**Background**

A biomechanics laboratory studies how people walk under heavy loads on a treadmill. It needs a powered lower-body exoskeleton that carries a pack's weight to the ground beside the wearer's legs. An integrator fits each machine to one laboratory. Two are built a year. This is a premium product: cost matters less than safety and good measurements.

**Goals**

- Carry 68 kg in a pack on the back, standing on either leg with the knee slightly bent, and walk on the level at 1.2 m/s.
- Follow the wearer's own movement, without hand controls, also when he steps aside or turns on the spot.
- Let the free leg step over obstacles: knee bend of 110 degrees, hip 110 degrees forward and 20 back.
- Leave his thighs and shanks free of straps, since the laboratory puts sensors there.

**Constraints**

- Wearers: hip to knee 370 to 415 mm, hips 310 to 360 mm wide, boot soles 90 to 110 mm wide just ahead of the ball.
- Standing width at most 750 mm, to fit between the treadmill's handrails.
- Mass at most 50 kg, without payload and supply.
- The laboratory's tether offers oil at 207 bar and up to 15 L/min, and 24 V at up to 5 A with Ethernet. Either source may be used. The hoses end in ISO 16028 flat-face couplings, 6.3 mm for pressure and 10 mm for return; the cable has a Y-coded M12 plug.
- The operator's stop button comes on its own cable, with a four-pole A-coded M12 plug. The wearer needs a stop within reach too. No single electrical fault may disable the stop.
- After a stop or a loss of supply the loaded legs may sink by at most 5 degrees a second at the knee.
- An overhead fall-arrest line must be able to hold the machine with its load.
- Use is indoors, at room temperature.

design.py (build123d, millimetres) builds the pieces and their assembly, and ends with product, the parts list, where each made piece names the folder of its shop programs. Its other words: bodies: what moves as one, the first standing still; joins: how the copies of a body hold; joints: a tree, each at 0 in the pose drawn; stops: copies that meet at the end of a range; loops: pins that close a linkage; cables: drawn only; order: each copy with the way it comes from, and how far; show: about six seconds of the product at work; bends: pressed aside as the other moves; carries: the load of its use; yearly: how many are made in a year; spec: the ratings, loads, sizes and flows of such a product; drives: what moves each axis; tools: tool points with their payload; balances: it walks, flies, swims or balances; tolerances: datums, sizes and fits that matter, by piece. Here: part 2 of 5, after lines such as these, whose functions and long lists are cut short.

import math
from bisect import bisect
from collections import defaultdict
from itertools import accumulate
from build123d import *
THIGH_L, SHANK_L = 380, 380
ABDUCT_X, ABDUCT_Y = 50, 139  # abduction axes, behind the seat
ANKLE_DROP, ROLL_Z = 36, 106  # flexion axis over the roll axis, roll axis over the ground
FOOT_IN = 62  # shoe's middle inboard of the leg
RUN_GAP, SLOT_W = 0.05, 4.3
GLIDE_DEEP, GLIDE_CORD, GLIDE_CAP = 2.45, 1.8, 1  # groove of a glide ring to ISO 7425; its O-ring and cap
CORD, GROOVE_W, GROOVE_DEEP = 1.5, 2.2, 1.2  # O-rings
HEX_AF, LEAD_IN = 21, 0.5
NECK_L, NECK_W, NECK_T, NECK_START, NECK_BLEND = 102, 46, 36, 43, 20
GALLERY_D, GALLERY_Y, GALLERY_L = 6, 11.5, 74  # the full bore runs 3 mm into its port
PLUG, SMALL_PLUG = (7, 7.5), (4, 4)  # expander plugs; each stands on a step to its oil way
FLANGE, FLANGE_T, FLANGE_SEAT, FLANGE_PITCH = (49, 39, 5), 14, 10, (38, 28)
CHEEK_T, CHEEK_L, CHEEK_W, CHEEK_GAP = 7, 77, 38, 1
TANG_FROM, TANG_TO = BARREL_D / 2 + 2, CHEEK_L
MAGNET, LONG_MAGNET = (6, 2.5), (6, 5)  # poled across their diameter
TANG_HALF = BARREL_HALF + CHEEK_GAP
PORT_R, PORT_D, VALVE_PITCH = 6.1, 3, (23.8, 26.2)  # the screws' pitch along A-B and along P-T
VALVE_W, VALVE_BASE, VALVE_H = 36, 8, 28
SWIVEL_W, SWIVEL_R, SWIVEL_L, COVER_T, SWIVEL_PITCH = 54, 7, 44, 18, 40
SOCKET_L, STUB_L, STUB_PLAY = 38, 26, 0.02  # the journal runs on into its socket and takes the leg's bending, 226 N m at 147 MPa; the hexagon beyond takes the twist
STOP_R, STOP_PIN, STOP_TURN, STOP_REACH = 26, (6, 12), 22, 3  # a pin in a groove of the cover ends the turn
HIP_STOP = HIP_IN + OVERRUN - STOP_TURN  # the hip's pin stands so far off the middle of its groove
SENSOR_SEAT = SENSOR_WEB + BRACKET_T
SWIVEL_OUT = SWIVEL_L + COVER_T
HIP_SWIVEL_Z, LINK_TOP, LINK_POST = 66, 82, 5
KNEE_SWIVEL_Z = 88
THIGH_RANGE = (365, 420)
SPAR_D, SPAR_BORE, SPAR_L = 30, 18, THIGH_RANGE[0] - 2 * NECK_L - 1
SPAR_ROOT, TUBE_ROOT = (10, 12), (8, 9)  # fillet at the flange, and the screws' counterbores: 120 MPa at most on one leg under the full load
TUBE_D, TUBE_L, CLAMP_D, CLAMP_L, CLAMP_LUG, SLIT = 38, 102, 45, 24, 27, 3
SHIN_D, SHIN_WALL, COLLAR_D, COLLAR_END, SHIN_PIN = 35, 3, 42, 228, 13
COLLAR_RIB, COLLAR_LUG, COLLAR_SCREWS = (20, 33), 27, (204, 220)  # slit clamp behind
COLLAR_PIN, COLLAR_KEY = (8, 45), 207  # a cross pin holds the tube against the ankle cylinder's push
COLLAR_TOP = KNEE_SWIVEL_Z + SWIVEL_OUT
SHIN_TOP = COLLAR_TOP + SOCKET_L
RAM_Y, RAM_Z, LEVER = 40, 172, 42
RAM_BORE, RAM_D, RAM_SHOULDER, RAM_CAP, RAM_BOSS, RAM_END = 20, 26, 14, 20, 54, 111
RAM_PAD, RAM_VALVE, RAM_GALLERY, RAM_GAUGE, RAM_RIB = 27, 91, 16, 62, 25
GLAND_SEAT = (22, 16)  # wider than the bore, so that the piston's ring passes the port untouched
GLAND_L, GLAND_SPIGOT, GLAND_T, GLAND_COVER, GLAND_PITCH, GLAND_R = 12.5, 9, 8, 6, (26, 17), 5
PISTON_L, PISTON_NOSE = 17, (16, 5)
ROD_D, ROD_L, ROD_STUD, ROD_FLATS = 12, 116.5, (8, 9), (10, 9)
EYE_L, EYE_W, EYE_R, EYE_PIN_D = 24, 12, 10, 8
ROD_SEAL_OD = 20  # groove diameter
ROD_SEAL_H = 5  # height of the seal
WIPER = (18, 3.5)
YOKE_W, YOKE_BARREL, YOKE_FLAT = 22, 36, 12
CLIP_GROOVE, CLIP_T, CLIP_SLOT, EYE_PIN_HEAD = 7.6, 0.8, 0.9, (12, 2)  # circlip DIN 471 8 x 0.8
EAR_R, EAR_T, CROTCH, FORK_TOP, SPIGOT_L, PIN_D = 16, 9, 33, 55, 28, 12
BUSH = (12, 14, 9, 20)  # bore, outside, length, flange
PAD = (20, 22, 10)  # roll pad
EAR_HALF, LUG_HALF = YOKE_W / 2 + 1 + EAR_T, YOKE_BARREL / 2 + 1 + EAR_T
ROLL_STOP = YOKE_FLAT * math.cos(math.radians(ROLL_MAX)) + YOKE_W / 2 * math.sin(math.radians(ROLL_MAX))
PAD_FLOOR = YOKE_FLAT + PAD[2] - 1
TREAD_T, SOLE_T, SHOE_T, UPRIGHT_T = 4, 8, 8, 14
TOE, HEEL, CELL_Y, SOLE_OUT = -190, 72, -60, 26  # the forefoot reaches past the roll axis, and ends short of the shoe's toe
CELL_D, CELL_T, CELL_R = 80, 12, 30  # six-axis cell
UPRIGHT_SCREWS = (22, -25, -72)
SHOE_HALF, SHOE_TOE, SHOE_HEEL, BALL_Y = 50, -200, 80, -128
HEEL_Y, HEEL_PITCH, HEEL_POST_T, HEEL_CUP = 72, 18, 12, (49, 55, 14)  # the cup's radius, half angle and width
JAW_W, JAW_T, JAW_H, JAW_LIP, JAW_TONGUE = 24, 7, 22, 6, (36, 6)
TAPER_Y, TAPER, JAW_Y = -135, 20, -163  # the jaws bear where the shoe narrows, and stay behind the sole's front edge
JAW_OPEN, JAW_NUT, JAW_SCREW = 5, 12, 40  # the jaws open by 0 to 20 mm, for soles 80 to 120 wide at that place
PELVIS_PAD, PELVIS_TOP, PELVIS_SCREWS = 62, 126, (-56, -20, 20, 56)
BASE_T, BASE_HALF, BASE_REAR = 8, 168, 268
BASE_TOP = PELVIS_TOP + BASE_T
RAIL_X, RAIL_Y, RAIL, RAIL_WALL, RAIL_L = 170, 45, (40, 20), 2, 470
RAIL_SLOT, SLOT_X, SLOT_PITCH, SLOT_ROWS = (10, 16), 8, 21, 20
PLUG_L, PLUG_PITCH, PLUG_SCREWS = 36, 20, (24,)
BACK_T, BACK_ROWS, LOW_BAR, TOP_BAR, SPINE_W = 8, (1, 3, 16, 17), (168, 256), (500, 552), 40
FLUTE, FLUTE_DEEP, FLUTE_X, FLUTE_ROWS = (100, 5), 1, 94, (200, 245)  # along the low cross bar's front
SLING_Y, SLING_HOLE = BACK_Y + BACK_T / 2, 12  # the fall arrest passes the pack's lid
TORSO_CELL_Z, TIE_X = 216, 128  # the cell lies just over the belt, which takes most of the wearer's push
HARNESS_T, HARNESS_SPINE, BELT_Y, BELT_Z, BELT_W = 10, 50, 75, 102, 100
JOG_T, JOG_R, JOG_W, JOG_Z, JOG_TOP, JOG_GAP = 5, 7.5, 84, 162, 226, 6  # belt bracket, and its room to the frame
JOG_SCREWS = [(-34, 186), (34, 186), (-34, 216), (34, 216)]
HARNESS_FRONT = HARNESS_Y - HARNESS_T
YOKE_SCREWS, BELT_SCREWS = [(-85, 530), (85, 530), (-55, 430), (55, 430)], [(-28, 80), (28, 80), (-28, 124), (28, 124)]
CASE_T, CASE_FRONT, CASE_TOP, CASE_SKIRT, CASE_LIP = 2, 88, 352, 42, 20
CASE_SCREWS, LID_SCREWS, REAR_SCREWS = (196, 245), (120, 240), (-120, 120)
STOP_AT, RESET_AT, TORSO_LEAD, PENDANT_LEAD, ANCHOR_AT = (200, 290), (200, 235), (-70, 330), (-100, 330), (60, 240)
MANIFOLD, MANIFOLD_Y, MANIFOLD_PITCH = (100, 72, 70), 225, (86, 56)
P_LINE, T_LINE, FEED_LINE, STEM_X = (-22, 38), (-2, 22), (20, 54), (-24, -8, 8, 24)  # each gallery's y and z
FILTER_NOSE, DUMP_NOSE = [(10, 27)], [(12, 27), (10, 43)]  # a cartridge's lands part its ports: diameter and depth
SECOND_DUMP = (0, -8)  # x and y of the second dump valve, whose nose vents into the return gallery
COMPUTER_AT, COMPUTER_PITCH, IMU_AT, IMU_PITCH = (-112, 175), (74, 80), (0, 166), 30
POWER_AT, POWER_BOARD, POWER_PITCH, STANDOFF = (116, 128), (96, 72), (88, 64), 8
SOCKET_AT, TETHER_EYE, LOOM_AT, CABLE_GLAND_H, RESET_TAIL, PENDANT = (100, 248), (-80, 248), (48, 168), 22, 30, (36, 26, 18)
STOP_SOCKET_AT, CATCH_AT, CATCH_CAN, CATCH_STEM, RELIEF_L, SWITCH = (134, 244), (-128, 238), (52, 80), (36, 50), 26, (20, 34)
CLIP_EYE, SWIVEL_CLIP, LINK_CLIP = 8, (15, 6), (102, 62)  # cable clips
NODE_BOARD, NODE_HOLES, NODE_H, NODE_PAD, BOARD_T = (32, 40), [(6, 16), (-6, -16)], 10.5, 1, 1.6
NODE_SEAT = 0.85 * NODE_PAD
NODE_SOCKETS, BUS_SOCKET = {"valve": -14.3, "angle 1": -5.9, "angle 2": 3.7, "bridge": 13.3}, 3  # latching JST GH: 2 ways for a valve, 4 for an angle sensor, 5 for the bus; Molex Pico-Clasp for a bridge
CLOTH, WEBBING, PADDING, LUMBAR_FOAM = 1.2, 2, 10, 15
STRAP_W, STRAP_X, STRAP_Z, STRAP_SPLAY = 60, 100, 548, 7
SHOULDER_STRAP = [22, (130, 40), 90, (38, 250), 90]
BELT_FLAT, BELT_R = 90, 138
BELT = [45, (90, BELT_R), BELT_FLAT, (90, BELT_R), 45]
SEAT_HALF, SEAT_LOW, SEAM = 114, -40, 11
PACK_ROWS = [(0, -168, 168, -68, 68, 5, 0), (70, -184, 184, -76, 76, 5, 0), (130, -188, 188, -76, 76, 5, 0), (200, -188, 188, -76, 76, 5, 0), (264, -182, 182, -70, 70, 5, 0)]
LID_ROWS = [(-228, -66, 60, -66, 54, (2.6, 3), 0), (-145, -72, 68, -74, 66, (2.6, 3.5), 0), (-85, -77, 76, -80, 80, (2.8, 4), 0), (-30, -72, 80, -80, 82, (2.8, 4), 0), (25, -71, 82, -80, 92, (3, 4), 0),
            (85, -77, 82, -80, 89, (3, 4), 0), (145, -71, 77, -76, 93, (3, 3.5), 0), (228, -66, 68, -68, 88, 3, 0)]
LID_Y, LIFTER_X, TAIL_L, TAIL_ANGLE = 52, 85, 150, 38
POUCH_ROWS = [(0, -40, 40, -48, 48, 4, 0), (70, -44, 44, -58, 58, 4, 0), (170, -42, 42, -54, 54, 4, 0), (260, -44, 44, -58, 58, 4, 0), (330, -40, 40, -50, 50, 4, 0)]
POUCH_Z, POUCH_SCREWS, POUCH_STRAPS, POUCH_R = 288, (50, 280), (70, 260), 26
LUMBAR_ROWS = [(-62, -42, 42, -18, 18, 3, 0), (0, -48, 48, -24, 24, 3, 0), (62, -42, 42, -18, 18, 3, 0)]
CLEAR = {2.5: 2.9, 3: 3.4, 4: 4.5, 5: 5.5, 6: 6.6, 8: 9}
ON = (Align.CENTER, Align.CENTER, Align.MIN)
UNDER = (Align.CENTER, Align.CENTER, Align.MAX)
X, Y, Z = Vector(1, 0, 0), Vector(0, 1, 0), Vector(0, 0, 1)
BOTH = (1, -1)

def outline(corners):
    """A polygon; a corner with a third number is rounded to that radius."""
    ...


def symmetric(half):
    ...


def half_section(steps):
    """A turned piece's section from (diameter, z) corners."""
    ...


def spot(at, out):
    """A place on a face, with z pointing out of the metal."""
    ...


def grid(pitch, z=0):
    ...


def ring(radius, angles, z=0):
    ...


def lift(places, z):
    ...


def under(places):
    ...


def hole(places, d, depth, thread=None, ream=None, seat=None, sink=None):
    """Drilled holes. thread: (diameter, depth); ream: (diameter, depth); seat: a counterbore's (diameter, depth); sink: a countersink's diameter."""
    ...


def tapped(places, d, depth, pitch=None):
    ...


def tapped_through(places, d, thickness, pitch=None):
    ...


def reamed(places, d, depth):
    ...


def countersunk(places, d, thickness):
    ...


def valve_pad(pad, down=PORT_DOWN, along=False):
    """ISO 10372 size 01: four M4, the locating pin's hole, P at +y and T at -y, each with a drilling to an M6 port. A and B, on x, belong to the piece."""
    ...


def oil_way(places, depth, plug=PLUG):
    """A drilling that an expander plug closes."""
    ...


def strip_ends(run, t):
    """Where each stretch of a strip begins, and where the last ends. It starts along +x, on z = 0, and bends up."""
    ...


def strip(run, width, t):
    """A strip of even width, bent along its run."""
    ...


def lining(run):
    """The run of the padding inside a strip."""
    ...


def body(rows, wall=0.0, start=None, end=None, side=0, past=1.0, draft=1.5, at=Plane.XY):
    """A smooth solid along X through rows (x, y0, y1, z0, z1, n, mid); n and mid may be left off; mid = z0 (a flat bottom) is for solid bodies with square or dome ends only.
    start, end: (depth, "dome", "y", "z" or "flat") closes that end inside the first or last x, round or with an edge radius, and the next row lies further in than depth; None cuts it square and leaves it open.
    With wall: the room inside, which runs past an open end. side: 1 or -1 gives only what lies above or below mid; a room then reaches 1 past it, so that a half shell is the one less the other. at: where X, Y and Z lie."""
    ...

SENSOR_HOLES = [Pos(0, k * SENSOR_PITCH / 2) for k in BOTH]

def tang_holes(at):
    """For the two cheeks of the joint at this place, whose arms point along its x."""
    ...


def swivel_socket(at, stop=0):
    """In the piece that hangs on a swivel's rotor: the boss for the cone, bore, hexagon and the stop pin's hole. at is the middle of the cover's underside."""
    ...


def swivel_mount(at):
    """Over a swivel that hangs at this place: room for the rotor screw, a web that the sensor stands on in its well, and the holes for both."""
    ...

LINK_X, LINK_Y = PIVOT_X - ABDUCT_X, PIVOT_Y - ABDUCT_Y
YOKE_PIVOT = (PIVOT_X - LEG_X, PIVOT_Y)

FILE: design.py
def make_left_hip_link():
    """From the abduction cheeks up and over the hip swivel."""
    near, far, front, high = LINK_X - SWIVEL_W / 2, LINK_X + SWIVEL_W / 2, LINK_Y - SWIVEL_W / 2, CHEEK_W / 2
    with BuildPart() as part:
        with BuildSketch(Plane.XZ.offset(-TANG_HALF)) as side:
            add(outline([(TANG_FROM, -high, 4), (TANG_TO + 4, -high, 10), (near + 1, 36, 40), (near + 1, HIP_SWIVEL_Z), (far, HIP_SWIVEL_Z), (far, LINK_TOP), (near - 25, LINK_TOP, 16), (TANG_FROM, high, 10)]))
        extrude(amount=TANG_HALF - LINK_POST)
        with BuildSketch(Plane.XZ.offset(-LINK_POST)):
            add(side.sketch_local)
            with Locations((TANG_TO, high)):
                Rectangle(TANG_TO, 2 * TANG_TO, align=Align.MAX, mode=Mode.INTERSECT)
        extrude(amount=TANG_HALF + LINK_POST)
        with Locations((near - 16, LINK_POST, HIP_SWIVEL_Z)):
            Box(far - near + 16, LINK_POST - front, LINK_TOP - HIP_SWIVEL_Z, align=(Align.MIN, Align.MAX, Align.MIN))
        with BuildSketch(Plane.XY.offset(HIP_SWIVEL_Z)):
            with Locations((near - 16, front - 1)):
                Rectangle(far, far, align=Align.MIN)
            add(outline([(0, LINK_POST), (near - 12, LINK_POST, 6.2), (near, LINK_POST - 22, 20), (near, front, SWIVEL_R), (far, front, SWIVEL_R), (far, front + SWIVEL_W + 2, 12), (near + 8, TANG_HALF, 12), (0, TANG_HALF)]), mode=Mode.SUBTRACT)
        extrude(amount=LINK_TOP, mode=Mode.SUBTRACT)
        with Locations((LINK_X, LINK_Y, HIP_SWIVEL_Z + SENSOR_SEAT)):
            Box(SWIVEL_W, 7, LINK_TOP, align=(Align.MIN, Align.CENTER, Align.MIN), mode=Mode.SUBTRACT)
        swivel_mount(Pos(LINK_X, LINK_Y, HIP_SWIVEL_Z) * Rot(0, 0, -90))
        tapped([spot((LINK_CLIP[0], TANG_HALF, LINK_CLIP[1]), Y)], 3, 4.8)
        tang_holes(Rot(90, 0, 0))
    return part.part


def make_right_hip_link():
    with BuildPart() as part:
        add(mirror(make_left_hip_link(), Plane.YZ, mode=Mode.PRIVATE))
    return part.part


def make_left_hip_yoke():
    """From the hip swivel's rotor to the cheeks of the hip."""
    x, y = YOKE_PIVOT
    top, high = HIP_SWIVEL_Z - SWIVEL_OUT, CHEEK_W / 2
    with BuildPart() as part:
        with BuildSketch(Plane.XY.offset(-high)) as plan:
            add(outline([(-TANG_HALF, TANG_FROM, 3), (TANG_HALF, TANG_FROM, 3), (TANG_HALF, TANG_TO + 4, 12), (x + STOP_R + 5, y + 8, 10), (x + 8, y + 19), (x - 12, y - 14), (-TANG_HALF, TANG_TO + 6, 8)]))
            with Locations(YOKE_PIVOT):
                Circle(COLLAR_D / 2)
            fillet([v for v in plan.vertices() if abs(math.dist((v.X, v.Y), YOKE_PIVOT) - COLLAR_D / 2) < 0.01 and abs(v.Y - y) > 1], 10)
        extrude(amount=CHEEK_W)
        chamfer(part.faces().sort_by(Axis.Z)[0].edges(), 1.5)
        with Locations((0, TANG_TO, top - 1)):
            Box(4 * TANG_TO, 2 * TANG_TO, CHEEK_W, align=(Align.CENTER, Align.MIN, Align.MIN), mode=Mode.SUBTRACT)
        with Locations((x, y, top - SOCKET_L)):
            Cylinder(COLLAR_D / 2 - 3, SOCKET_L - top - high, align=ON)
        swivel_socket(Pos(x, y, top) * Rot(0, 0, -90), HIP_STOP)
        tang_holes(Plane(origin=(0, 0, 0), x_dir=Y, z_dir=X).location)
    return part.part


def make_right_hip_yoke():
    with BuildPart() as part:
        add(mirror(make_left_hip_yoke(), Plane.YZ, mode=Mode.PRIVATE))
    return part.part


# ---------------------------------------------------------------- thigh

FLANGE_BLANK = 62
THIGH_TRAVEL = THIGH_RANGE[1] - THIGH_RANGE[0]
KEY_Z = sum(THIGH_RANGE) / 2 - 2 * NECK_L - TUBE_L + CLAMP_L / 2


def spar_section():
    return half_section([(SPAR_BORE, 0), (FLANGE_BLANK, 0), (FLANGE_BLANK, FLANGE_T), (SPAR_D - 0.06, FLANGE_T, SPAR_ROOT[0]), (SPAR_D - 0.06, SPAR_L - 1), (SPAR_D - 2, SPAR_L), (SPAR_BORE, SPAR_L)])


def thigh_tube_section():
    return half_section([(SPAR_D, 0), (FLANGE_BLANK, 0), (FLANGE_BLANK, FLANGE_T), (TUBE_D, FLANGE_T, TUBE_ROOT[0]), (TUBE_D, TUBE_L - 0.5), (TUBE_D - 1, TUBE_L), (SPAR_D + 1, TUBE_L), (SPAR_D, TUBE_L - 0.5)])


def neck_flange(fillet_r, counterbore):
    with BuildSketch() as waste:
        Circle(FLANGE_BLANK)
        RectangleRounded(*FLANGE, mode=Mode.SUBTRACT)
    extrude(waste.sketch, FLANGE_T + fillet_r, dir=Z, mode=Mode.SUBTRACT)
    with Locations(*grid(FLANGE_PITCH, FLANGE_SEAT)):
        Cylinder(counterbore / 2, FLANGE_T + fillet_r, align=ON, mode=Mode.SUBTRACT)
    hole(under(grid(FLANGE_PITCH)), CLEAR[5], FLANGE_SEAT + 0.3)


def make_thigh_spar():
    """Slides in the thigh tube to suit the wearer. The keyway keeps the knee in line, and its ends limit the travel."""
    with BuildPart() as part:
        revolve(Plane.XZ * spar_section(), Axis.Z)
        with BuildSketch(Plane.YZ.offset(2 - SPAR_D / 2)):
            with Locations((0, KEY_Z)):
                SlotOverall(THIGH_TRAVEL + 5.1, 5.1, rotation=90)
        extrude(amount=-4, mode=Mode.SUBTRACT)
        neck_flange(*SPAR_ROOT)
    return part.part


def make_thigh_tube():
    with BuildPart() as part:
        revolve(Plane.XZ * thigh_tube_section(), Axis.Z)
        with BuildSketch(Plane.YZ):
            with Locations((0, TUBE_L)):
                SlotOverall(3 * CLAMP_L, SLIT, rotation=90)
        extrude(amount=-TUBE_D, mode=Mode.SUBTRACT)
        neck_flange(*TUBE_ROOT)
        hole([spot((TUBE_D / 2, 0, TUBE_L - CLAMP_L / 2), X)], 5.1, 5)
    return part.part


CLAMP_SCREWS = [spot((-CLAMP_LUG, 9, CLAMP_L / 2 + k * 6), Y) for k in BOTH]


def make_thigh_clamp():
    with BuildPart() as part:
        with BuildSketch() as plan:
            Circle(CLAMP_D / 2)
            add(outline([(-CLAMP_LUG - 6, -9, 3), (0, -9), (18, -12), (CLAMP_D / 2 + 2, -4.5, 2), (CLAMP_D / 2 + 2, 4.5, 2), (18, 12), (0, 9), (-CLAMP_LUG - 6, 9, 3)]))
            fillet([v for v in plan.vertices() if -CLAMP_D / 2 < v.X < 0 and abs(v.Y) > 1], 3.2)
        extrude(amount=CLAMP_L)
        Cylinder(TUBE_D / 2 + 0.02, CLAMP_L, align=ON, mode=Mode.SUBTRACT)
        Box(CLAMP_D, SLIT, CLAMP_L, align=(Align.MAX, Align.CENTER, Align.MIN), mode=Mode.SUBTRACT)
        hole(CLAMP_SCREWS, CLEAR[5], 8.2)
        tapped_through(CLAMP_SCREWS, 5, 18)
        tapped_through([spot((CLAMP_D / 2 + 2, 0, CLAMP_L / 2), X)], 5, 5.5)
    return part.part


# ---------------------------------------------------------------- shank and ankle

def make_shank_head():
    """Between the knee's cheeks; the shank swivel hangs under it."""
    with BuildPart() as part:
        with BuildSketch(Plane.XY.offset(-TANG_FROM)):
            RectangleRounded(2 * TANG_HALF, SWIVEL_W, SWIVEL_R)
        extrude(amount=TANG_FROM - KNEE_SWIVEL_Z)
        chamfer(part.faces().sort_by(Axis.Z)[-1].edges(), 2.5)
        swivel_mount(Pos(0, 0, -KNEE_SWIVEL_Z))
        hole([spot((0, SWIVEL_W / 2, SENSOR_SEAT + 4.2 - KNEE_SWIVEL_Z), Y)], 8, SWIVEL_W / 2 - 14)  # for the sensor's plug
        tang_holes(Plane(origin=(0, 0, 0), x_dir=-Z, z_dir=X).location)
    return part.part


COLLAR_CLAMP = [spot((COLLAR_RIB[0] / 2, COLLAR_LUG, COLLAR_TOP - z), X) for z in COLLAR_SCREWS]
COLLAR_CROSS = spot((0, 0, COLLAR_TOP - COLLAR_KEY), X)


def make_shank_collar():
    """On the shank swivel's rotor: clamps and pins the shank tube, and holds the ankle cylinder's eye and, behind, the stop pin."""
    pin, low = COLLAR_TOP - RAM_Z, COLLAR_TOP - COLLAR_END
    with BuildPart() as part:
        with BuildSketch(Plane.XY.offset(-1)) as plan:
            Circle(COLLAR_D / 2)
            Rectangle(YOKE_W, RAM_Y + 9, align=(Align.CENTER, Align.MAX))
            RectangleRounded(*COLLAR_RIB, 2, align=(Align.CENTER, Align.MIN))
            fillet([v for v in plan.vertices() if 1 < abs(v.Y) < COLLAR_D / 2], 6.2)
        extrude(amount=low + 1)
        with BuildSketch(Plane.YZ):
            add(outline([(COLLAR_D, 0), (-COLLAR_D / 2 - 3, 0), (-RAM_Y - 9, pin + 5, 9), (-RAM_Y - 9, pin - 9, 8), (-COLLAR_D / 2 - 1, pin - 9, 3.2), (-COLLAR_D / 2 - 1, low), (COLLAR_D, low)]))
        extrude(amount=COLLAR_D, both=True, mode=Mode.INTERSECT)
        with Locations((0, -COLLAR_D / 2 - 3.5, 0)):
            Box(EYE_W + 0.4, RAM_Y, -low, align=(Align.CENTER, Align.MAX, Align.MAX), mode=Mode.SUBTRACT)
        bore = SHIN_D + 0.06
        revolve(Plane.XZ * half_section([(0, low), (bore + 2 * LEAD_IN, low), (bore, low + LEAD_IN), (bore, -SOCKET_L), (0, -SOCKET_L)]), Axis.Z, mode=Mode.SUBTRACT)
        with BuildSketch(Plane.XZ):
            with Locations((0, low)):
                SlotOverall(2 * (COLLAR_END - SHIN_TOP - 3), SLOT_W, rotation=90)
        extrude(amount=-COLLAR_D, mode=Mode.SUBTRACT)
        swivel_socket(Location())
        reamed([spot((YOKE_W / 2, -RAM_Y, pin), X)], EYE_PIN_D, YOKE_W + 0.5)
        hole(COLLAR_CLAMP, CLEAR[5], COLLAR_RIB[0] / 2 - 1)
        tapped_through(COLLAR_CLAMP, 5, COLLAR_RIB[0])
        reamed(lift([COLLAR_CROSS], COLLAR_D / 2), COLLAR_PIN[0], COLLAR_D + 0.5)
    return part.part


SHIN_L = SHANK_L - FORK_TOP - SHIN_TOP


def make_shank_tube():
    with BuildPart() as part:
        with BuildSketch():
            Circle(SHIN_D / 2)
            Circle(SHIN_D / 2 - SHIN_WALL, mode=Mode.SUBTRACT)
        extrude(amount=SHIN_L)
        reamed([spot((SHIN_D / 2, 0, SHIN_PIN), X)], 5, SHIN_D + 0.5)
        reamed([spot((SHIN_D / 2, 0, SHANK_L - FORK_TOP - COLLAR_KEY), X)], COLLAR_PIN[0], SHIN_D + 0.5)
    return part.part


def ear_holes(faces):
    """On each of a fork's two outer faces: the bush's seat, bored in line from the first, and the sensor's holes."""
    reamed(faces[:1], BUSH[1], (faces[0].position - faces[1].position).length + 0.5)
    tapped([face * p for face in faces for p in SENSOR_HOLES], 2.5, 4)


FORK_FACES = [Plane(origin=(k * EAR_HALF, 0, 0), x_dir=Z, z_dir=k * X).location for k in BOTH]
LUG_FACES = [Plane(origin=(0, k * LUG_HALF, ROLL_Z), x_dir=-Z, z_dir=k * Y).location for k in BOTH]


def make_ankle_fork():
    inner = EAR_HALF - EAR_T
    with BuildPart() as part:
        with BuildSketch(Plane.XZ):
            add(symmetric([(inner, CROTCH, 6.2), (inner, -EAR_R), (EAR_HALF, -EAR_R), (EAR_HALF, CROTCH + 4, 30), (SHIN_D / 2, FORK_TOP)]))
        extrude(amount=EAR_R, both=True)
        with BuildSketch(Plane.YZ):
            Circle(EAR_R)
            Rectangle(2 * EAR_R, FORK_TOP, align=(Align.CENTER, Align.MIN))
        extrude(amount=EAR_HALF, both=True, mode=Mode.INTERSECT)
        with BuildSketch(Plane.XY.offset(CROTCH + 9)):
            Circle(EAR_HALF + EAR_R)
            RectangleRounded(2 * EAR_HALF + 2, 2 * EAR_R, EAR_R - 1, mode=Mode.SUBTRACT)
        extrude(amount=FORK_TOP, mode=Mode.SUBTRACT)
        with Locations((0, 0, FORK_TOP)):
            Cylinder(SHIN_D / 2 - SHIN_WALL - 0.1, SPIGOT_L, align=ON)
        chamfer(part.faces().sort_by(Axis.Z)[-1].edges(), 1)
        hole([Pos(0, 0, FORK_TOP + SPIGOT_L)], 16, SPIGOT_L + 10)
        ear_holes(FORK_FACES)
        reamed([spot((SHIN_D / 2 - SHIN_WALL, 0, FORK_TOP + SHIN_PIN), X)], 5, SHIN_D - 2 * SHIN_WALL + 0.5)
    return part.part


PIN_SCREWS = [spot((0, YOKE_FLAT + 1, 0), Y), spot((YOKE_W / 2, 0, -ANKLE_DROP), X)]


def make_ankle_yoke():
    """Carries the flexion pin, the roll pin under it, and the lever for the cylinder. Its flat underside ends the roll."""
    low, half, hub = -ANKLE_DROP - YOKE_FLAT, YOKE_BARREL / 2, YOKE_FLAT + 1
    with BuildPart() as part:
        with BuildSketch(Plane.YZ):
            add(outline([(half, low), (half, -26, 4), (hub, -19, 6), (hub, hub, 12), (-6, hub, 20), (-LEVER - 9, 8, 8), (-LEVER - 9, -8, 8), (-half, -13, 4.2), (-half, low)]))
        extrude(amount=YOKE_W / 2, both=True)
        with Locations((0, -20, 0)):
            Box(EYE_W + 0.4, LEVER, ANKLE_DROP, align=(Align.CENTER, Align.MAX, Align.CENTER), mode=Mode.SUBTRACT)
        reamed([spot((YOKE_W / 2, 0, 0), X)], PIN_D, YOKE_W + 0.5)
        reamed([spot((YOKE_W / 2, -LEVER, 0), X)], EYE_PIN_D, YOKE_W + 0.5)
        reamed([spot((0, half, -ANKLE_DROP), Y)], PIN_D, YOKE_BARREL + 0.5)
        tapped_through(PIN_SCREWS, 5, 8)
    return part.part


def pin_section(half):
    d = PIN_D - 0.03
    return half_section([(0, 0.5 - half), (d - 1, 0.5 - half), (d, 1 - half), (d, half - 1), (d - 1, half - 0.5), (0, half - 0.5)])


def ankle_pin(half):
    """Of cold-drawn bar, with a proof stress of 400 MPa or more."""
    with BuildPart() as part:
        revolve(Plane.XZ * pin_section(half), Axis.Z)
        with Locations((0, 0, half - 0.5)):
            Cylinder(MAGNET[0] / 2 + 0.05, MAGNET[1], align=UNDER, mode=Mode.SUBTRACT)
        with Locations((PIN_D / 2 - 1, 0, 0)):  # flat for the set screw
            Box(2, PIN_D, 7, align=(Align.MIN, Align.CENTER, Align.CENTER), mode=Mode.SUBTRACT)
    return part.part


def make_ankle_pin():
    return ankle_pin(EAR_HALF)


def make_roll_pin():
    return ankle_pin(LUG_HALF)


def eye_pin_section():
    d, (head, thick), groove = EYE_PIN_D - 0.03, EYE_PIN_HEAD, YOKE_W + 0.2
    end = groove + CLIP_SLOT + 1.5
    return half_section([(0, -thick), (head - 1, -thick), (head, 0.5 - thick), (head, 0), (d, 0), (d, groove), (CLIP_GROOVE, groove), (CLIP_GROOVE, groove + CLIP_SLOT), (d, groove + CLIP_SLOT),
                         (d, end - 0.5), (d - 1, end), (0, end)])


def make_eye_pin():
    with BuildPart() as part:
        revolve(Plane.XZ * eye_pin_section(), Axis.Z)
    return part.part


RAM_VALVE_AT = Plane(origin=(0, -RAM_PAD, -RAM_VALVE), x_dir=-Z, z_dir=-Y).location
RAM_PLUGS = [spot((0, -RAM_GALLERY, -RAM_SHOULDER), Z), spot((0, -RAM_RIB, -RAM_CAP - 3.5), -Y)]
GLAND_HOLES, GLAND_FLANGE = grid(GLAND_PITCH), (VALVE_W, RAM_D + 1)


def make_cylinder():
    """Ankle cylinder with its valve boss; a gallery in the front rib feeds the cap end."""
    mouth = spot((0, 0, -RAM_END), -Z)
    with BuildPart() as part:
        with BuildSketch(Plane.XY.offset(-RAM_SHOULDER)):
            Circle(RAM_D / 2)
            add(symmetric([(12.5, -3), (6.5, -RAM_RIB, 3)]))
        extrude(amount=RAM_SHOULDER - RAM_BOSS)
        with BuildSketch(Plane.XY.offset(-RAM_BOSS)):
            add(symmetric([(VALVE_W / 2, -RAM_PAD, 1), (VALVE_W / 2, GLAND_FLANGE[1] / 2, GLAND_R)]))
        extrude(amount=RAM_BOSS - RAM_END)
        with BuildSketch(Plane.YZ):
            Circle(EYE_R)
            Rectangle(2 * EYE_R, RAM_SHOULDER + 1, align=(Align.CENTER, Align.MAX))
        extrude(amount=EYE_W / 2, both=True)
        reamed([mouth], RAM_BORE, RAM_END - RAM_CAP)
        reamed([mouth], GLAND_SEAT[0], GLAND_SEAT[1] - 1)
        for depth, lead_in in ((0, GLAND_SEAT[0] + 2), (GLAND_SEAT[1] + 0.9, RAM_BORE)):
            hole([mouth * Pos(0, 0, -depth)], RAM_BORE - 0.2, 2, sink=lead_in)
        reamed([spot((EYE_W / 2, 0, 0), X)], EYE_PIN_D + 2, EYE_W + 0.5)
        oil_way(RAM_PLUGS[:1], RAM_VALVE - PORT_R - RAM_SHOULDER + 2)
        oil_way(RAM_PLUGS[1:], RAM_RIB - RAM_BORE / 2 + 1, SMALL_PLUG)
        hole([RAM_VALVE_AT * Pos(-PORT_R, 0)], PORT_D, RAM_PAD - RAM_GALLERY - 1)
        hole([RAM_VALVE_AT * Pos(PORT_R, 0)], PORT_D, RAM_PAD - RAM_BORE / 2)
        valve_pad(RAM_VALVE_AT, along=True)
        tapped([spot((0, -RAM_PAD, -RAM_GAUGE), -Y)], 6, 7)
        tapped([mouth * p for p in GLAND_HOLES], 4, 12.5)
    return part.part


GLAND_BLANK, GLAND_GROOVE = 42, 3.5


def gland_section():
    d, bore, seat, nose = GLAND_SEAT[0] - 0.04, ROD_D + 0.1, ROD_SEAL_H + 0.5 - GLAND_T, RAM_BORE - 2
    root, top = d - 2 * GROOVE_DEEP, GLAND_GROOVE + GROOVE_W
    return half_section([(ROD_SEAL_OD + 1, -GLAND_T), (GLAND_BLANK, -GLAND_T), (GLAND_BLANK, 0), (d, 0), (d, GLAND_GROOVE), (root, GLAND_GROOVE), (root, top), (d, top), (d, GLAND_SPIGOT - 0.5), (d - 1, GLAND_SPIGOT),
                         (nose, GLAND_SPIGOT), (nose, GLAND_L), (bore + 1, GLAND_L), (bore, GLAND_L - 0.5), (bore, seat), (ROD_SEAL_OD, seat), (ROD_SEAL_OD, 1.2 - GLAND_T)])


def make_gland():
    """Guides the rod; the rod seal lies in an open groove under the cover."""
    with BuildPart() as part:
        revolve(Plane.XZ * gland_section(), Axis.Z)
        with BuildSketch():
            RectangleRounded(*GLAND_FLANGE, GLAND_R)
        extrude(amount=2 * GLAND_L, both=True, mode=Mode.INTERSECT)
        hole(under([p * Pos(0, 0, -GLAND_T) for p in GLAND_HOLES]), CLEAR[4], GLAND_T + 0.5)
    return part.part


def make_gland_cover():  # backs the rod seal and carries the wiper
    with BuildPart() as part:
        with BuildSketch():
            RectangleRounded(*GLAND_FLANGE, GLAND_R)
        extrude(amount=-GLAND_COVER)
        with Locations((0, 0, -GLAND_COVER)):
            Cylinder(WIPER[0] / 2, WIPER[1], align=ON, mode=Mode.SUBTRACT)
        hole(under([Pos(0, 0, WIPER[1] - GLAND_COVER)]), ROD_D + 0.2, GLAND_COVER - WIPER[1] + 0.5)
        hole(under(lift(GLAND_HOLES, -GLAND_COVER)), CLEAR[4], GLAND_COVER + 0.5)
    return part.part


PISTON_RING = (PISTON_L - PISTON_NOSE[1]) / 2


def piston_section():
    """Its nose keeps the cap end's port open."""
    d, root, nose, top = RAM_BORE - 0.06, RAM_BORE - 2 * GLIDE_DEEP, PISTON_NOSE[0], 2 * PISTON_RING
    lower, upper = PISTON_RING - GROOVE_W / 2, PISTON_RING + GROOVE_W / 2
    return half_section([(0, 0), (d - 1, 0), (d, 0.5), (d, lower), (root, lower), (root, upper), (d, upper), (d, top - 0.5), (d - 1, top), (nose, top), (nose, PISTON_L - 0.5), (nose - 1, PISTON_L), (0, PISTON_L)])


def make_piston():
    with BuildPart() as part:
        revolve(Plane.XZ * piston_section(), Axis.Z)
        tapped([spot((0, 0, 0), -Z)], ROD_STUD[0], ROD_STUD[1] + 2)
    return part.part


def rod_section():
    end, (d, long) = ROD_L / 2, ROD_STUD
    half = [(ROD_D, end - 1.5), (ROD_D - 1, end), (d - 1.8, end), (d - 1.8, end + 2.2), (d, end + 2.2), (d, end + long - 0.9), (d - 1.8, end + long), (0, end + long)]
    return half_section(half + [(d, -z) for d, z in half[::-1]])

def make_piston_rod():
    """Tightened into piston and eye by its flats, to 15 kN, so that the studs feel little of the working load."""
    with BuildPart() as part:
        revolve(Plane.XZ * rod_section(), Axis.Z)
        with Locations(*[Rot(0, 0, a) * Pos(ROD_FLATS[0] / 2, 0, 3 - ROD_L / 2) for a in (0, 180)]):
            Box(ROD_D, ROD_D, ROD_FLATS[1], align=(Align.MIN, Align.CENTER, Align.MIN), mode=Mode.SUBTRACT)
    return part.part


def make_rod_eye():
    with BuildPart() as part:
        with BuildSketch(Plane.YZ) as side:
            Circle(EYE_R)
            Rectangle(ROD_D + 2, EYE_L, align=(Align.CENTER, Align.MIN))
            fillet([v for v in side.vertices() if 1 < v.Y < EYE_R], 8)
        extrude(amount=EYE_W / 2, both=True)
        reamed([spot((EYE_W / 2, 0, 0), X)], EYE_PIN_D + 2, EYE_W + 0.5)
        tapped([Pos(0, 0, EYE_L)], ROD_STUD[0], ROD_STUD[1] + 2)
    return part.part


# ---------------------------------------------------------------- foot

SOLE_TOP = TREAD_T + SOLE_T
CELL_TOP, CELL_LOW = ring(CELL_R, (45, 135, 225, 315)), ring(CELL_R, (0, 90, 180, 270))
HEEL_HOLES = [Pos(k * HEEL_PITCH / 2, 0) for k in BOTH]
SLOPE = math.tan(math.radians(TAPER))
JAWS = [Pos(k * (SHOE_HALF + SLOPE * (JAW_Y - TAPER_Y)), JAW_Y) * Rot(0, 0, k * (90 - TAPER) - 90) for k in BOTH]  # on the shoe plate's edge, with x outward


def make_foot_upright():
    """Stands on the sole's outer edge and forks round the ankle yoke, with a gusset toward the toe."""
    with BuildPart() as part:
        with BuildSketch(Plane.YZ):
            add(outline([(36, SOLE_TOP), (36, 34, 60), (LUG_HALF, 62, 60), (LUG_HALF, ROLL_Z + EAR_R), (LUG_HALF - EAR_T, ROLL_Z + EAR_R), (LUG_HALF - EAR_T, ROLL_Z - ROLL_STOP), (EAR_T - LUG_HALF, ROLL_Z - ROLL_STOP),
                         (EAR_T - LUG_HALF, ROLL_Z + EAR_R), (-LUG_HALF, ROLL_Z + EAR_R), (-LUG_HALF, 72, 14), (-98, 26, 8), (-98, SOLE_TOP)]))
        extrude(amount=EAR_R, both=True)
        with BuildSketch(Plane.XZ):
            add(symmetric([(UPRIGHT_T / 2, SOLE_TOP), (UPRIGHT_T / 2, 62, 20), (EAR_R, 84, 20), (EAR_R, ROLL_Z)]))
            with Locations((0, ROLL_Z)):
                Circle(EAR_R)
        extrude(amount=120, both=True, mode=Mode.INTERSECT)
        for k in BOTH:
            with BuildSketch(Plane.YZ.offset(k * UPRIGHT_T / 2)):
                add(outline([(24, 32, 6.5), (19, 54, 6.5), (-36, 54, 6.5), (-70, 32, 6.5)]))
            extrude(amount=-k * 3, mode=Mode.SUBTRACT)
        with BuildSketch(Plane.XY.offset(ROLL_Z - PAD_FLOOR)):
            RectangleRounded(PAD[0] + 1, PAD[1] + 1, 4.2)
        extrude(amount=PAD[2], mode=Mode.SUBTRACT)
        ear_holes(LUG_FACES)
        tapped([spot((0, y, SOLE_TOP), -Z) for y in UPRIGHT_SCREWS], 6, 14)
    return part.part


def make_roll_pad():  # centres the foot
    with BuildPart() as part:
        with BuildSketch():
            RectangleRounded(*PAD[:2], 4)
        extrude(amount=PAD[2])
    return part.part


def sole_outline():
    inner = -FOOT_IN
    return outline([(inner - 42, HEEL, 35), (inner - 42, -20, 200), (inner - 50, BALL_Y, 120), (inner - 36, TOE, 30), (SOLE_OUT - 6, TOE, 16), (SOLE_OUT, BALL_Y, 120), (SOLE_OUT, -10, 80), (UPRIGHT_T / 2 + 3, 46, 14), (inner + 36, HEEL, 20)])


def make_left_sole():
    with BuildPart() as part:
        extrude(sole_outline(), SOLE_T, dir=Z)
        countersunk(under([Pos(0, y) for y in UPRIGHT_SCREWS]), 6, SOLE_T)
        countersunk(under([Pos(-FOOT_IN, CELL_Y) * p for p in CELL_LOW]), 5, SOLE_T)
    return part.part


def make_right_sole():
    with BuildPart() as part:
        add(mirror(make_left_sole(), Plane.YZ, mode=Mode.PRIVATE))
    return part.part


def make_tread():
    with BuildPart() as part:
        extrude(sole_outline(), TREAD_T, dir=Z)
    return part.part


def make_shoe_plate():
    """Touches the machine only through the load cell. Each jaw's screw is threaded through its edge into a window."""
    with BuildPart() as part:
        with BuildSketch():
            add(symmetric([(40, SHOE_HEEL, 30), (40, -20, 200), (SHOE_HALF, -95, 100), (SHOE_HALF, TAPER_Y, 60), (SHOE_HALF + SLOPE * (SHOE_TOE - TAPER_Y), SHOE_TOE, 18)]))
            with Locations(*[jaw * Pos(-JAW_NUT, 0) for jaw in JAWS]):
                RectangleRounded(JAW_SCREW - JAW_T - JAW_NUT + 2, 8, 2, align=(Align.MAX, Align.CENTER), mode=Mode.SUBTRACT)
        extrude(amount=SHOE_T)
        countersunk([Pos(0, CELL_Y, SHOE_T) * p for p in CELL_TOP], 5, SHOE_T)
        countersunk(under([Pos(0, HEEL_Y) * p for p in HEEL_HOLES]), 5, SHOE_T)
        tapped_through([jaw * spot((0, 0, SHOE_T / 2), X) for jaw in JAWS], 4, JAW_NUT)
    return part.part


def make_heel_cup():
    """The two slanted jaws push the shoe's heel into it."""
    radius, angle, wide = HEEL_CUP
    with BuildPart() as part:
        with BuildSketch():
            with Locations((0, -radius)):
                SlotArc(Edge.make_circle(radius, start_angle=90 - angle, end_angle=90 + angle), wide)
        extrude(amount=SHOE_T)
        hole(lift(HEEL_HOLES, SHOE_T), CLEAR[5], SHOE_T + 0.5)
    return part.part


def make_heel_post():
    """It leans over the shoe's heel, and wedges it down."""
    back = HEEL_POST_T / 2
    with BuildPart() as part:
        with BuildSketch(Plane.XZ):
            add(symmetric([(16, 0), (16, 14, 10), (7, 40, 6)]))
        extrude(amount=2 * HEEL_POST_T, both=True)
        with BuildSketch(Plane.YZ):
            add(outline([(back, 0), (back, 40), (-back - JAW_LIP, 40), (-back - JAW_LIP, 26, 3), (-back, 10, 8), (-back, 0)]))
        extrude(amount=20, both=True, mode=Mode.INTERSECT)
        tapped(under(HEEL_HOLES), 5, 10.5)
    return part.part


def make_welt_clamp():
    """A jaw at each side, ahead of the ball. Its screw draws it against the sole, its lip wedges the welt down, and its tongue bears under the plate."""
    reach, thick = JAW_TONGUE
    low = -SHOE_T - thick
    with BuildPart() as part:
        with BuildSketch(Plane.XZ):
            add(outline([(JAW_T, low, 2), (JAW_T, JAW_H, 4), (-JAW_LIP, JAW_H, 1), (-JAW_LIP, JAW_H - 2), (0, 6, 8), (0, -SHOE_T), (-reach, -SHOE_T), (-reach, low, 2)]))
            with Locations((-1.8, 1.8 - SHOE_T)):  # relief for the plate's edge
                Circle(2.7, mode=Mode.SUBTRACT)
        extrude(amount=JAW_W / 2, both=True)
        hole([spot((JAW_T, 0, -SHOE_T / 2), X)], CLEAR[4], JAW_T + 0.5)
    return part.part


# ---------------------------------------------------------------- back frame, case and manifold

def slot_z(row):
    return PLUG_L + 9 + row * SLOT_PITCH


CASE_HOLES = [spot((k * BASE_HALF, y, BASE_T / 2), k * X) for k in BOTH for y in CASE_SCREWS]
REAR_HOLES = [spot((x, BASE_REAR, BASE_T / 2), Y) for x in REAR_SCREWS]
PLUG_HOLES = [Pos(k * PLUG_PITCH / 2, 0) for k in BOTH]
IMU_HOLES = [Pos(k * IMU_PITCH / 2, 0) for k in BOTH]


def make_frame_base():
    """The load shelf: its horns reach round the belt to the rails."""
    horn = RAIL_X + RAIL[0] / 2 + 2
    with BuildPart() as part:
        with BuildSketch():
            add(symmetric([(RAIL_X - 14, RAIL_Y - 14), (horn, RAIL_Y - 14, 4), (horn, RAIL_Y + 20, 10), (BASE_HALF, CASE_FRONT - 2, 6), (BASE_HALF, BASE_REAR, 4)]))
            with Locations((0, BELT_Y - BELT_R - WEBBING)):
                SlotOverall(BELT_FLAT + 2 * BELT_R + 20, 2 * BELT_R + 20, mode=Mode.SUBTRACT)
            with Locations((0, BELT_Y + JOG_T + JOG_GAP)):
                RectangleRounded(JOG_W + 2 * JOG_GAP, 20, 3, align=(Align.CENTER, Align.MAX), mode=Mode.SUBTRACT)
            with Locations((0, MANIFOLD_Y)):
                RectangleRounded(76, 68, 10, mode=Mode.SUBTRACT)
        extrude(amount=BASE_T)
        hole([Pos(x, ABDUCT_Y, BASE_T) for x in PELVIS_SCREWS], CLEAR[8], BASE_T + 0.5)
        hole([Pos(k * RAIL_X, RAIL_Y, BASE_T) * p for k in BOTH for p in PLUG_HOLES] + [Pos(0, MANIFOLD_Y, BASE_T) * p for p in grid(MANIFOLD_PITCH)], CLEAR[6], BASE_T + 0.5)
        hole([Pos(*COMPUTER_AT, BASE_T) * p for p in grid(COMPUTER_PITCH)] + [Pos(*IMU_AT, BASE_T) * p for p in IMU_HOLES], CLEAR[3], BASE_T + 0.5)
        tapped_through([Pos(*POWER_AT, BASE_T) * p for p in grid(POWER_PITCH)], 3, BASE_T)
        tapped_through([Pos(*p, BASE_T) for p in (SOCKET_AT, STOP_SOCKET_AT)], 16, BASE_T, 1.5)
        tapped_through([Pos(*p, BASE_T) for p in (TETHER_EYE, CATCH_AT)], 8, BASE_T)
        tapped_through([Pos(k * LOOM_AT[0], LOOM_AT[1], BASE_T) for k in BOTH], 12, BASE_T, 1.5)  # for cable glands
        tapped(CASE_HOLES + REAR_HOLES, 4, 10)
    return part.part


RAIL_SCREWS = [Pos(k * SLOT_X, RAIL[1] / 2 - RAIL_WALL, slot_z(row)) * Rot(90, 0, 0) for k in BOTH for row in BACK_ROWS]


def make_side_rail():
    """Two columns of slots in its front take the straps of the load, and let a key reach the screws inside."""
    with BuildPart() as part:
        with BuildSketch():
            Rectangle(*RAIL)
            Rectangle(RAIL[0] - 2 * RAIL_WALL, RAIL[1] - 2 * RAIL_WALL, mode=Mode.SUBTRACT)
        extrude(amount=RAIL_L)
        with BuildSketch(Plane.XZ):
            with Locations(*[(k * SLOT_X, slot_z(row)) for k in BOTH for row in range(SLOT_ROWS)]):
                RectangleRounded(*RAIL_SLOT, 3.2)
        extrude(amount=RAIL[1], mode=Mode.SUBTRACT)
        hole([p * Pos(0, 0, -RAIL_WALL) * Rot(180, 0, 0) for p in RAIL_SCREWS], CLEAR[5], RAIL_WALL + 0.5)
        hole([spot((k * RAIL[0] / 2, 0, z), k * X) for k in BOTH for z in PLUG_SCREWS], CLEAR[5], RAIL_WALL + 0.5)
        hole([spot((k * RAIL[0] / 2, 0, POUCH_Z - BASE_TOP + z), k * X) for k in BOTH for z in POUCH_SCREWS], 6, RAIL_WALL + 0.5)  # for M4 rivet nuts
    return part.part


def make_rail_plug():
    wide = RAIL[0] - 2 * RAIL_WALL - 0.3
    with BuildPart() as part:
        with BuildSketch():
            RectangleRounded(wide, RAIL[1] - 2 * RAIL_WALL - 0.3, 2)
        extrude(amount=PLUG_L)
        chamfer(part.faces().sort_by(Axis.Z)[-1].edges(), 1)
        tapped(under(PLUG_HOLES), 6, 14)
        tapped([spot((k * wide / 2, 0, z), k * X) for k in BOTH for z in PLUG_SCREWS], 5, 10)
    return part.part


FLUTES = [(k * FLUTE_X, y) for k in BOTH for y in FLUTE_ROWS]


def make_back_plate():
    """Two cross bars and a spine, with the eye for the overhead fall arrest. Its y is height."""
    wide, half = RAIL_X + RAIL[0] / 2, SPINE_W / 2
    with BuildPart() as part:
        with BuildSketch():
            add(symmetric([(wide, LOW_BAR[0], 5), (wide, LOW_BAR[1], 5), (half, LOW_BAR[1], 8), (half, TOP_BAR[0], 8), (wide, TOP_BAR[0], 5), (wide, TOP_BAR[1], 5),
                           (half, TOP_BAR[1], 8), (half, TOP_BAR[1] + 36, 19)]))
            with Locations((0, TOP_BAR[1] + 16)):
                Circle(10, mode=Mode.SUBTRACT)
            with Locations(*[(k * 73, LOW_BAR[1] - 34) for k in BOTH]):
                RectangleRounded(62, 22, 6, mode=Mode.SUBTRACT)
            with Locations(*[(k * 73, LOW_BAR[0] + 16) for k in BOTH]):
                SlotOverall(62, 8, mode=Mode.SUBTRACT)
        extrude(amount=BACK_T)
        with BuildSketch(Plane.XY.offset(BACK_T)):
            with Locations(*FLUTES):
                SlotOverall(*FLUTE)
        extrude(amount=-FLUTE_DEEP, mode=Mode.SUBTRACT)
        countersunk(under([Pos(0, TORSO_CELL_Z) * p for p in CELL_LOW]), 5, BACK_T)
        tapped_through([Pos(k * RAIL_X + j * SLOT_X, BASE_TOP + slot_z(row), BACK_T) for k in BOTH for j in BOTH for row in BACK_ROWS], 5, BACK_T)
    return part.part


def make_harness_plate():
    """Carries yoke and belt bracket, and touches the machine only through the torso cell. Its y is height."""
    half, foot = HARNESS_SPINE / 2, JOG_Z + 12
    with BuildPart() as part:
        with BuildSketch():
            add(symmetric([(JOG_W / 2, foot, 6), (JOG_W / 2, LOW_BAR[1], 12), (half, LOW_BAR[1] + 24, 20), (half, 390, 20), (75, 415, 20), (112, 515, 20), (104, 548, 12), (0, 535, 30)]))
            with Locations((0, 508)):
                SlotOverall(120, 24, mode=Mode.SUBTRACT)
        extrude(amount=HARNESS_T)
        countersunk([Pos(0, TORSO_CELL_Z, HARNESS_T) * p for p in CELL_TOP], 5, HARNESS_T)
        tapped_through([Pos(*p, HARNESS_T) for p in YOKE_SCREWS + JOG_SCREWS], 5, HARNESS_T)
    return part.part


JOG_Y = HARNESS_FRONT - JOG_T


def make_belt_bracket():
    """Steps back under the harness plate and the frame's cross bar, to the belt."""
    t, r, low = JOG_T, JOG_R, BELT_Z - 38
    run = [JOG_TOP - JOG_Z - r, (90, r), BELT_Y - JOG_Y - t - 2 * r, (-90, r), JOG_Z - t - r - low]
    with BuildPart() as part:
        add(Plane(origin=(0, JOG_Y, JOG_TOP), x_dir=-Z, z_dir=Y).location * strip(run, JOG_W, t))
        fillet([e for e in part.edges().filter_by(Axis.Y) if e.center().Z < low + 1 or e.center().Z > JOG_TOP - 1], 6)
        with Locations(*[spot((x, JOG_Y, z), Y) for x, z in JOG_SCREWS]):
            Cylinder(CLEAR[5] / 2, t, align=ON, mode=Mode.SUBTRACT)
        tapped_through([spot((x, BELT_Y, z), -Y) for x, z in BELT_SCREWS], 5, t)
    return part.part


CASE_HALF = BASE_HALF + CASE_T
LID_HOLES = [Pos(k * (CASE_HALF - 13), y, CASE_TOP) for k in BOTH for y in LID_SCREWS]
ANCHOR_HOLES = [Pos(k * ANCHOR_AT[0], ANCHOR_AT[1], CASE_TOP) for k in BOTH]


def make_case():
    """Front and sides: the front's edge and a lip on each side carry the lid, and a skirt guards the hoses."""  # the skirt's slanted edge stands back from the hip links' swing
    t, r, rear = CASE_T, CASE_T, BASE_REAR - 6
    with BuildPart() as part:
        with BuildSketch(Plane.XY.offset(BASE_TOP)):
            add(symmetric([(CASE_HALF, CASE_FRONT, r + t), (CASE_HALF, CASE_FRONT + 8)]))
            add(symmetric([(BASE_HALF, CASE_FRONT + t, r), (BASE_HALF, CASE_FRONT + 9)]), mode=Mode.SUBTRACT)
        extrude(amount=CASE_TOP - 8 - BASE_TOP)
        with Locations((0, CASE_FRONT + t / 2, CASE_TOP)):
            Box(2 * BASE_HALF - 16, t, 8, align=UNDER)
        with BuildSketch(Plane.YZ.offset(BASE_HALF)):
            add(outline([(CASE_FRONT + 8, CASE_TOP - r - t), (CASE_FRONT + 8, PELVIS_TOP + 2), (ABDUCT_Y + TANG_HALF + 8, PELVIS_TOP + 2, 10), (215, CASE_SKIRT, 20), (rear, CASE_SKIRT, 6), (rear, CASE_TOP - r - t)]))
        wall = extrude(amount=t)
        lip = Plane(origin=(CASE_HALF, (CASE_FRONT + 8 + rear) / 2, CASE_TOP - r - t), x_dir=Z, z_dir=-X).location * strip([(90, r), CASE_LIP], rear - CASE_FRONT - 8, t)
        add(lip)
        mirror([wall, lip], Plane.YZ)
        with Locations(*[Pos(0, 0, PELVIS_TOP) * p for p in CASE_HOLES]):
            Cylinder(CLEAR[4] / 2, 3 * t, mode=Mode.SUBTRACT)
        with Locations(*LID_HOLES):
            Cylinder(2.7, 3 * t, mode=Mode.SUBTRACT)  # for M4 clinch nuts
        with Locations(spot((-CASE_HALF, *STOP_AT), X)):
            Cylinder(11.15, 3 * t, mode=Mode.SUBTRACT)  # 22 mm stop button
        with Locations(spot((-CASE_HALF, *RESET_AT), X)):
            Cylinder(8.15, 3 * t, mode=Mode.SUBTRACT)  # 16 mm reset button
        with Locations(*[spot((x, CASE_FRONT, z), Y) for x, z in (TORSO_LEAD, PENDANT_LEAD)]):
            Cylinder(6.15, 3 * t, mode=Mode.SUBTRACT)  # M12 cable glands
    return part.part


def make_case_lid():
    """Top and back of the case; the pack stands on it."""
    t = CASE_T
    with BuildPart() as part:
        add(Plane(origin=(0, CASE_FRONT, CASE_TOP + t), x_dir=Y, z_dir=-Z).location * strip([BASE_REAR - CASE_FRONT - t, (90, t), CASE_TOP - t - CASE_SKIRT - 60], 2 * CASE_HALF, t))
        with Locations(*LID_HOLES, *[Pos(0, 0, PELVIS_TOP) * p for p in REAR_HOLES]):
            Cylinder(CLEAR[4] / 2, 3 * t, mode=Mode.SUBTRACT)
        with Locations(*ANCHOR_HOLES):
            Cylinder(2.7, 3 * t, mode=Mode.SUBTRACT)  # for M4 clinch nuts
        with BuildSketch(Plane.XZ.offset(-BASE_REAR)):  # vents
            with Locations((0, BASE_TOP + 30), (0, CASE_TOP - 40)):
                with GridLocations(24, 1, 11, 1):
                    SlotOverall(30, 5, rotation=90)
        extrude(amount=2 * t, both=True, mode=Mode.SUBTRACT)
    return part.part


MANIFOLD_STEMS = [[spot((x, line[0], 0), -Z) for x in STEM_X] for line in (P_LINE, T_LINE)]
INLET_X, OUTLET_X = STEM_X[0], STEM_X[-1]
INLET_AT, RELIEF_AT, OUTLET_AT = [spot((x, FEED_LINE[0], 0), -Z) for x in (INLET_X, 0, OUTLET_X)]
FILTER_AT, DUMP_AT = [Pos(x, FEED_LINE[0], MANIFOLD[2]) for x in (INLET_X, OUTLET_X)]
SECOND_AT = Pos(*SECOND_DUMP, MANIFOLD[2])
ACCUMULATOR_AT = spot((MANIFOLD[0] / 2, *P_LINE), X)
SWITCH_AT = spot((MANIFOLD[0] / 2, FEED_LINE[0], T_LINE[1]), X)
CROSS_WAYS = [(spot((MANIFOLD[0] / 2, *T_LINE), X), MANIFOLD[0] / 2 - INLET_X),  # return gallery
              (spot((OUTLET_X, MANIFOLD[1] / 2, T_LINE[1]), Y), MANIFOLD[1] / 2 - T_LINE[0]),  # from there to the outlet
              (spot((-MANIFOLD[0] / 2, *FEED_LINE), -X), MANIFOLD[0] / 2 + OUTLET_X),  # filter to dump valve
              (spot((OUTLET_X, MANIFOLD[1] / 2, P_LINE[1]), Y), MANIFOLD[1] / 2 - SECOND_DUMP[1] + 4),  # forward from the first dump valve's outlet
              (Pos(OUTLET_X, SECOND_DUMP[1], MANIFOLD[2]), MANIFOLD[2] - P_LINE[1] + 4),  # up from there
              (spot((MANIFOLD[0] / 2, SECOND_DUMP[1], FEED_LINE[1]), X), MANIFOLD[0] / 2 - SECOND_DUMP[0]),  # and across to the second one's inlet
              (spot((SECOND_DUMP[0], -MANIFOLD[1] / 2, P_LINE[1]), -Y), MANIFOLD[1] / 2 + SECOND_DUMP[1])]  # second dump valve to pressure gallery


def make_manifold():  # inlet, filter, two dump valves in series, pressure gallery with accumulator, return gallery with pressure switch and relief valve, outlet; flat-faced ports to ISO 9974-1
    with BuildPart() as part:
        with BuildSketch():
            RectangleRounded(*MANIFOLD[:2], 4)
        extrude(amount=MANIFOLD[2])
        for places, line in zip(MANIFOLD_STEMS, (P_LINE, T_LINE)):
            tapped(places, 8, 9, 1)
            hole(places, 4, line[1])
        tapped([INLET_AT, ACCUMULATOR_AT], 14, 11, 1.5)
        hole([INLET_AT], GALLERY_D, MANIFOLD[2] - FILTER_NOSE[0][1])
        tapped([OUTLET_AT], 18, 11, 1.5)
        tapped([RELIEF_AT, SWITCH_AT], 10, 9, 1)
        hole([SWITCH_AT], GALLERY_D, MANIFOLD[0] / 2)
        hole([RELIEF_AT], GALLERY_D, T_LINE[1])
        hole([FILTER_AT, DUMP_AT, SECOND_AT], 14.5, 21, thread=(16, 11))
        reamed([FILTER_AT], FILTER_NOSE[0][0], FILTER_NOSE[0][1] + 1)
        reamed([DUMP_AT, SECOND_AT], DUMP_NOSE[0][0], MANIFOLD[2] - P_LINE[1] + GALLERY_D / 2)
        for place, floor in ((DUMP_AT, 10), (SECOND_AT, T_LINE[1] - 4)):
            hole([place], DUMP_NOSE[1][0] - 0.2, MANIFOLD[2] - floor, ream=(DUMP_NOSE[1][0], DUMP_NOSE[1][1] + 1))
        hole([ACCUMULATOR_AT], GALLERY_D, CROSS_WAYS[0][1])
        for place, depth in CROSS_WAYS:
            oil_way([place], depth)
        tapped(under(grid(MANIFOLD_PITCH)), 6, 14)
    return part.part


# ---------------------------------------------------------------- boards

def make_node_board():  # two valve drivers, two bridge inputs, four angle inputs and CAN
    with BuildPart() as part:
        with BuildSketch():
            RectangleRounded(*NODE_BOARD, 2)
            with Locations(*NODE_HOLES):
                Circle(1.35, mode=Mode.SUBTRACT)
        extrude(amount=BOARD_T)
    return part.part


def make_node_pad():  # insulates and cools the board
    with BuildPart() as part:
        with BuildSketch():
            RectangleRounded(*NODE_BOARD, 2)
            with Locations(*NODE_HOLES):
                Circle(CLEAR[2.5] / 2, mode=Mode.SUBTRACT)
        extrude(amount=NODE_PAD)
    return part.part


NODE_LEADS = NODE_SEAT + BOARD_T + 2.2  # height of the plugs in the cover's notches


def make_node_cover():
    """Each plug fills a notch of its own."""
    wide, long = NODE_BOARD[0] + 4, NODE_BOARD[1] + 4
    with BuildPart() as part:
        with BuildSketch():
            RectangleRounded(wide, long, 4)
        extrude(amount=NODE_H)
        fillet(part.faces().sort_by(Axis.Z)[-1].edges(), 2.5)
        with BuildSketch():
            RectangleRounded(wide - 3, long - 3, 2.5)
        extrude(amount=NODE_H - 1.5, mode=Mode.SUBTRACT)
        with BuildSketch():
            for k in BOTH:
                for kind, y in NODE_SOCKETS.items():
                    with Locations((k * wide / 2, y)):
                        Rectangle(4, 4.5 if kind == "valve" else 7)
                with Locations((-k * BUS_SOCKET, k * long / 2)):
                    Rectangle(8, 4)
        extrude(amount=NODE_LEADS + 2.4, mode=Mode.SUBTRACT)
        with Locations(*[(x, y, NODE_SEAT + BOARD_T) for x, y in NODE_HOLES]):
            Cylinder(2.7, NODE_H - NODE_SEAT - BOARD_T, align=ON)
            Cylinder(CLEAR[2.5] / 2, NODE_H, align=ON, mode=Mode.SUBTRACT)
    return part.part


def make_power_board():  # fuse, surge diode, 5 V converter, watchdog and the two stop channels
    with BuildPart() as part:
        with BuildSketch():
            RectangleRounded(*POWER_BOARD, 2)
            with Locations(*grid(POWER_PITCH)):
                Circle(1.6, mode=Mode.SUBTRACT)
        extrude(amount=BOARD_T)
    return part.part


# ---------------------------------------------------------------- harness and pack

PACK_ENDS, LID_ENDS, POUCH_ENDS, LUMBAR_ENDS = [dict(start=end, end=end, draft=0) for end in ((30, "flat"), (50, "dome"), (22, "flat"), (30, "dome"))]


def cloth_shell(rows, side, ends, eyelet=None):
    with BuildPart() as part:
        add(body(rows, side=side, **ends))
        add(body(rows, CLOTH, side=side, **ends), mode=Mode.SUBTRACT)
        if eyelet:
            hole([spot((0, SLING_Y - LID_Y, eyelet), side * Z)], SLING_HOLE, 12)
    return part.part


def make_pack_half():
    return cloth_shell(PACK_ROWS, 1, PACK_ENDS)


def make_pack_lid():
    return cloth_shell(LID_ROWS, 1, LID_ENDS, LID_ROWS[4][4])


def make_lid_lining():
    return cloth_shell(LID_ROWS, -1, LID_ENDS, LID_ROWS[4][3] - 1)


def make_pouch():
    return cloth_shell(POUCH_ROWS, 1, POUCH_ENDS)


def make_lumbar_cover():
    return cloth_shell(LUMBAR_ROWS, 1, LUMBAR_ENDS)


def make_lumbar_foam():
    with BuildPart() as part:
        with BuildSketch():
            RectangleRounded(76, 62, 24)
        extrude(amount=LUMBAR_FOAM)
    return part.part


def make_pouch_back():
    with BuildPart() as part:
        with BuildSketch():
            with Locations((POUCH_ROWS[-1][0] / 2, 0)):
                RectangleRounded(POUCH_ROWS[-1][0] + 2, 90, 22)
            with Locations(*[(x, 0) for x in POUCH_SCREWS]):
                Circle(CLEAR[4] / 2, mode=Mode.SUBTRACT)
        extrude(amount=WEBBING)
    return part.part


def yoke_outline():
    return symmetric([(60, 398, 30), (120, 470, 60), (146, 590, 20), (72, 596, 25), (0, 556, 4)])


def make_harness_yoke():
    with BuildPart() as part:
        with BuildSketch():
            add(yoke_outline())
            with Locations(*YOKE_SCREWS):
                Circle(CLEAR[5] / 2, mode=Mode.SUBTRACT)
        extrude(amount=WEBBING)
    return part.part


def make_yoke_pad():
    with BuildPart() as part:
        with BuildSketch():
            add(symmetric([(56, 404, 26), (113, 472, 56), (128, 542, 6)]))
            with Locations(*YOKE_SCREWS):
                Circle(6, mode=Mode.SUBTRACT)
        extrude(amount=PADDING)
    return part.part


def make_shoulder_strap():
    return strip(SHOULDER_STRAP, STRAP_W, WEBBING)


def make_shoulder_pad():
    return strip(lining(SHOULDER_STRAP), STRAP_W - 4, PADDING)


BELT_MIDDLE = strip_ends(BELT, WEBBING)[2] * Pos(BELT_FLAT / 2, 0, 0)


def belt_holes(middle, d):
    with Locations(*[middle * Pos(x, z - BELT_Z) for x, z in BELT_SCREWS]):
        Cylinder(d / 2, 3 * PADDING, mode=Mode.SUBTRACT)


def make_belt():
    with BuildPart() as part:
        add(strip(BELT, BELT_W, WEBBING))
        belt_holes(BELT_MIDDLE, CLEAR[5])
    return part.part


def make_belt_pad():
    with BuildPart() as part:
        add(strip(lining(BELT), BELT_W - 4, PADDING))
        belt_holes(Pos(0, 0, -WEBBING) * BELT_MIDDLE * Pos(0, 0, WEBBING), 12)
    return part.part


BELT_LOW = BELT_Z - BELT_W / 2


def make_seat_flap():
    """Hangs from the belt, between the wearer and the abduction drives."""
    with BuildPart() as part:
        with BuildSketch():
            add(symmetric([(SEAT_HALF, BELT_LOW + SEAM, 6), (SEAT_HALF, SEAT_LOW + 22, 30), (SEAT_HALF / 2, SEAT_LOW, 60)]))
        extrude(amount=WEBBING)
    return part.part


def make_seat_pad():
    with BuildPart() as part:
        with BuildSketch():
            add(symmetric([(SEAT_HALF - 4, BELT_LOW - 2, 6), (SEAT_HALF - 4, SEAT_LOW + 25, 26), (SEAT_HALF / 2, SEAT_LOW + 4, 56)]))
        extrude(amount=PADDING)
    return part.part
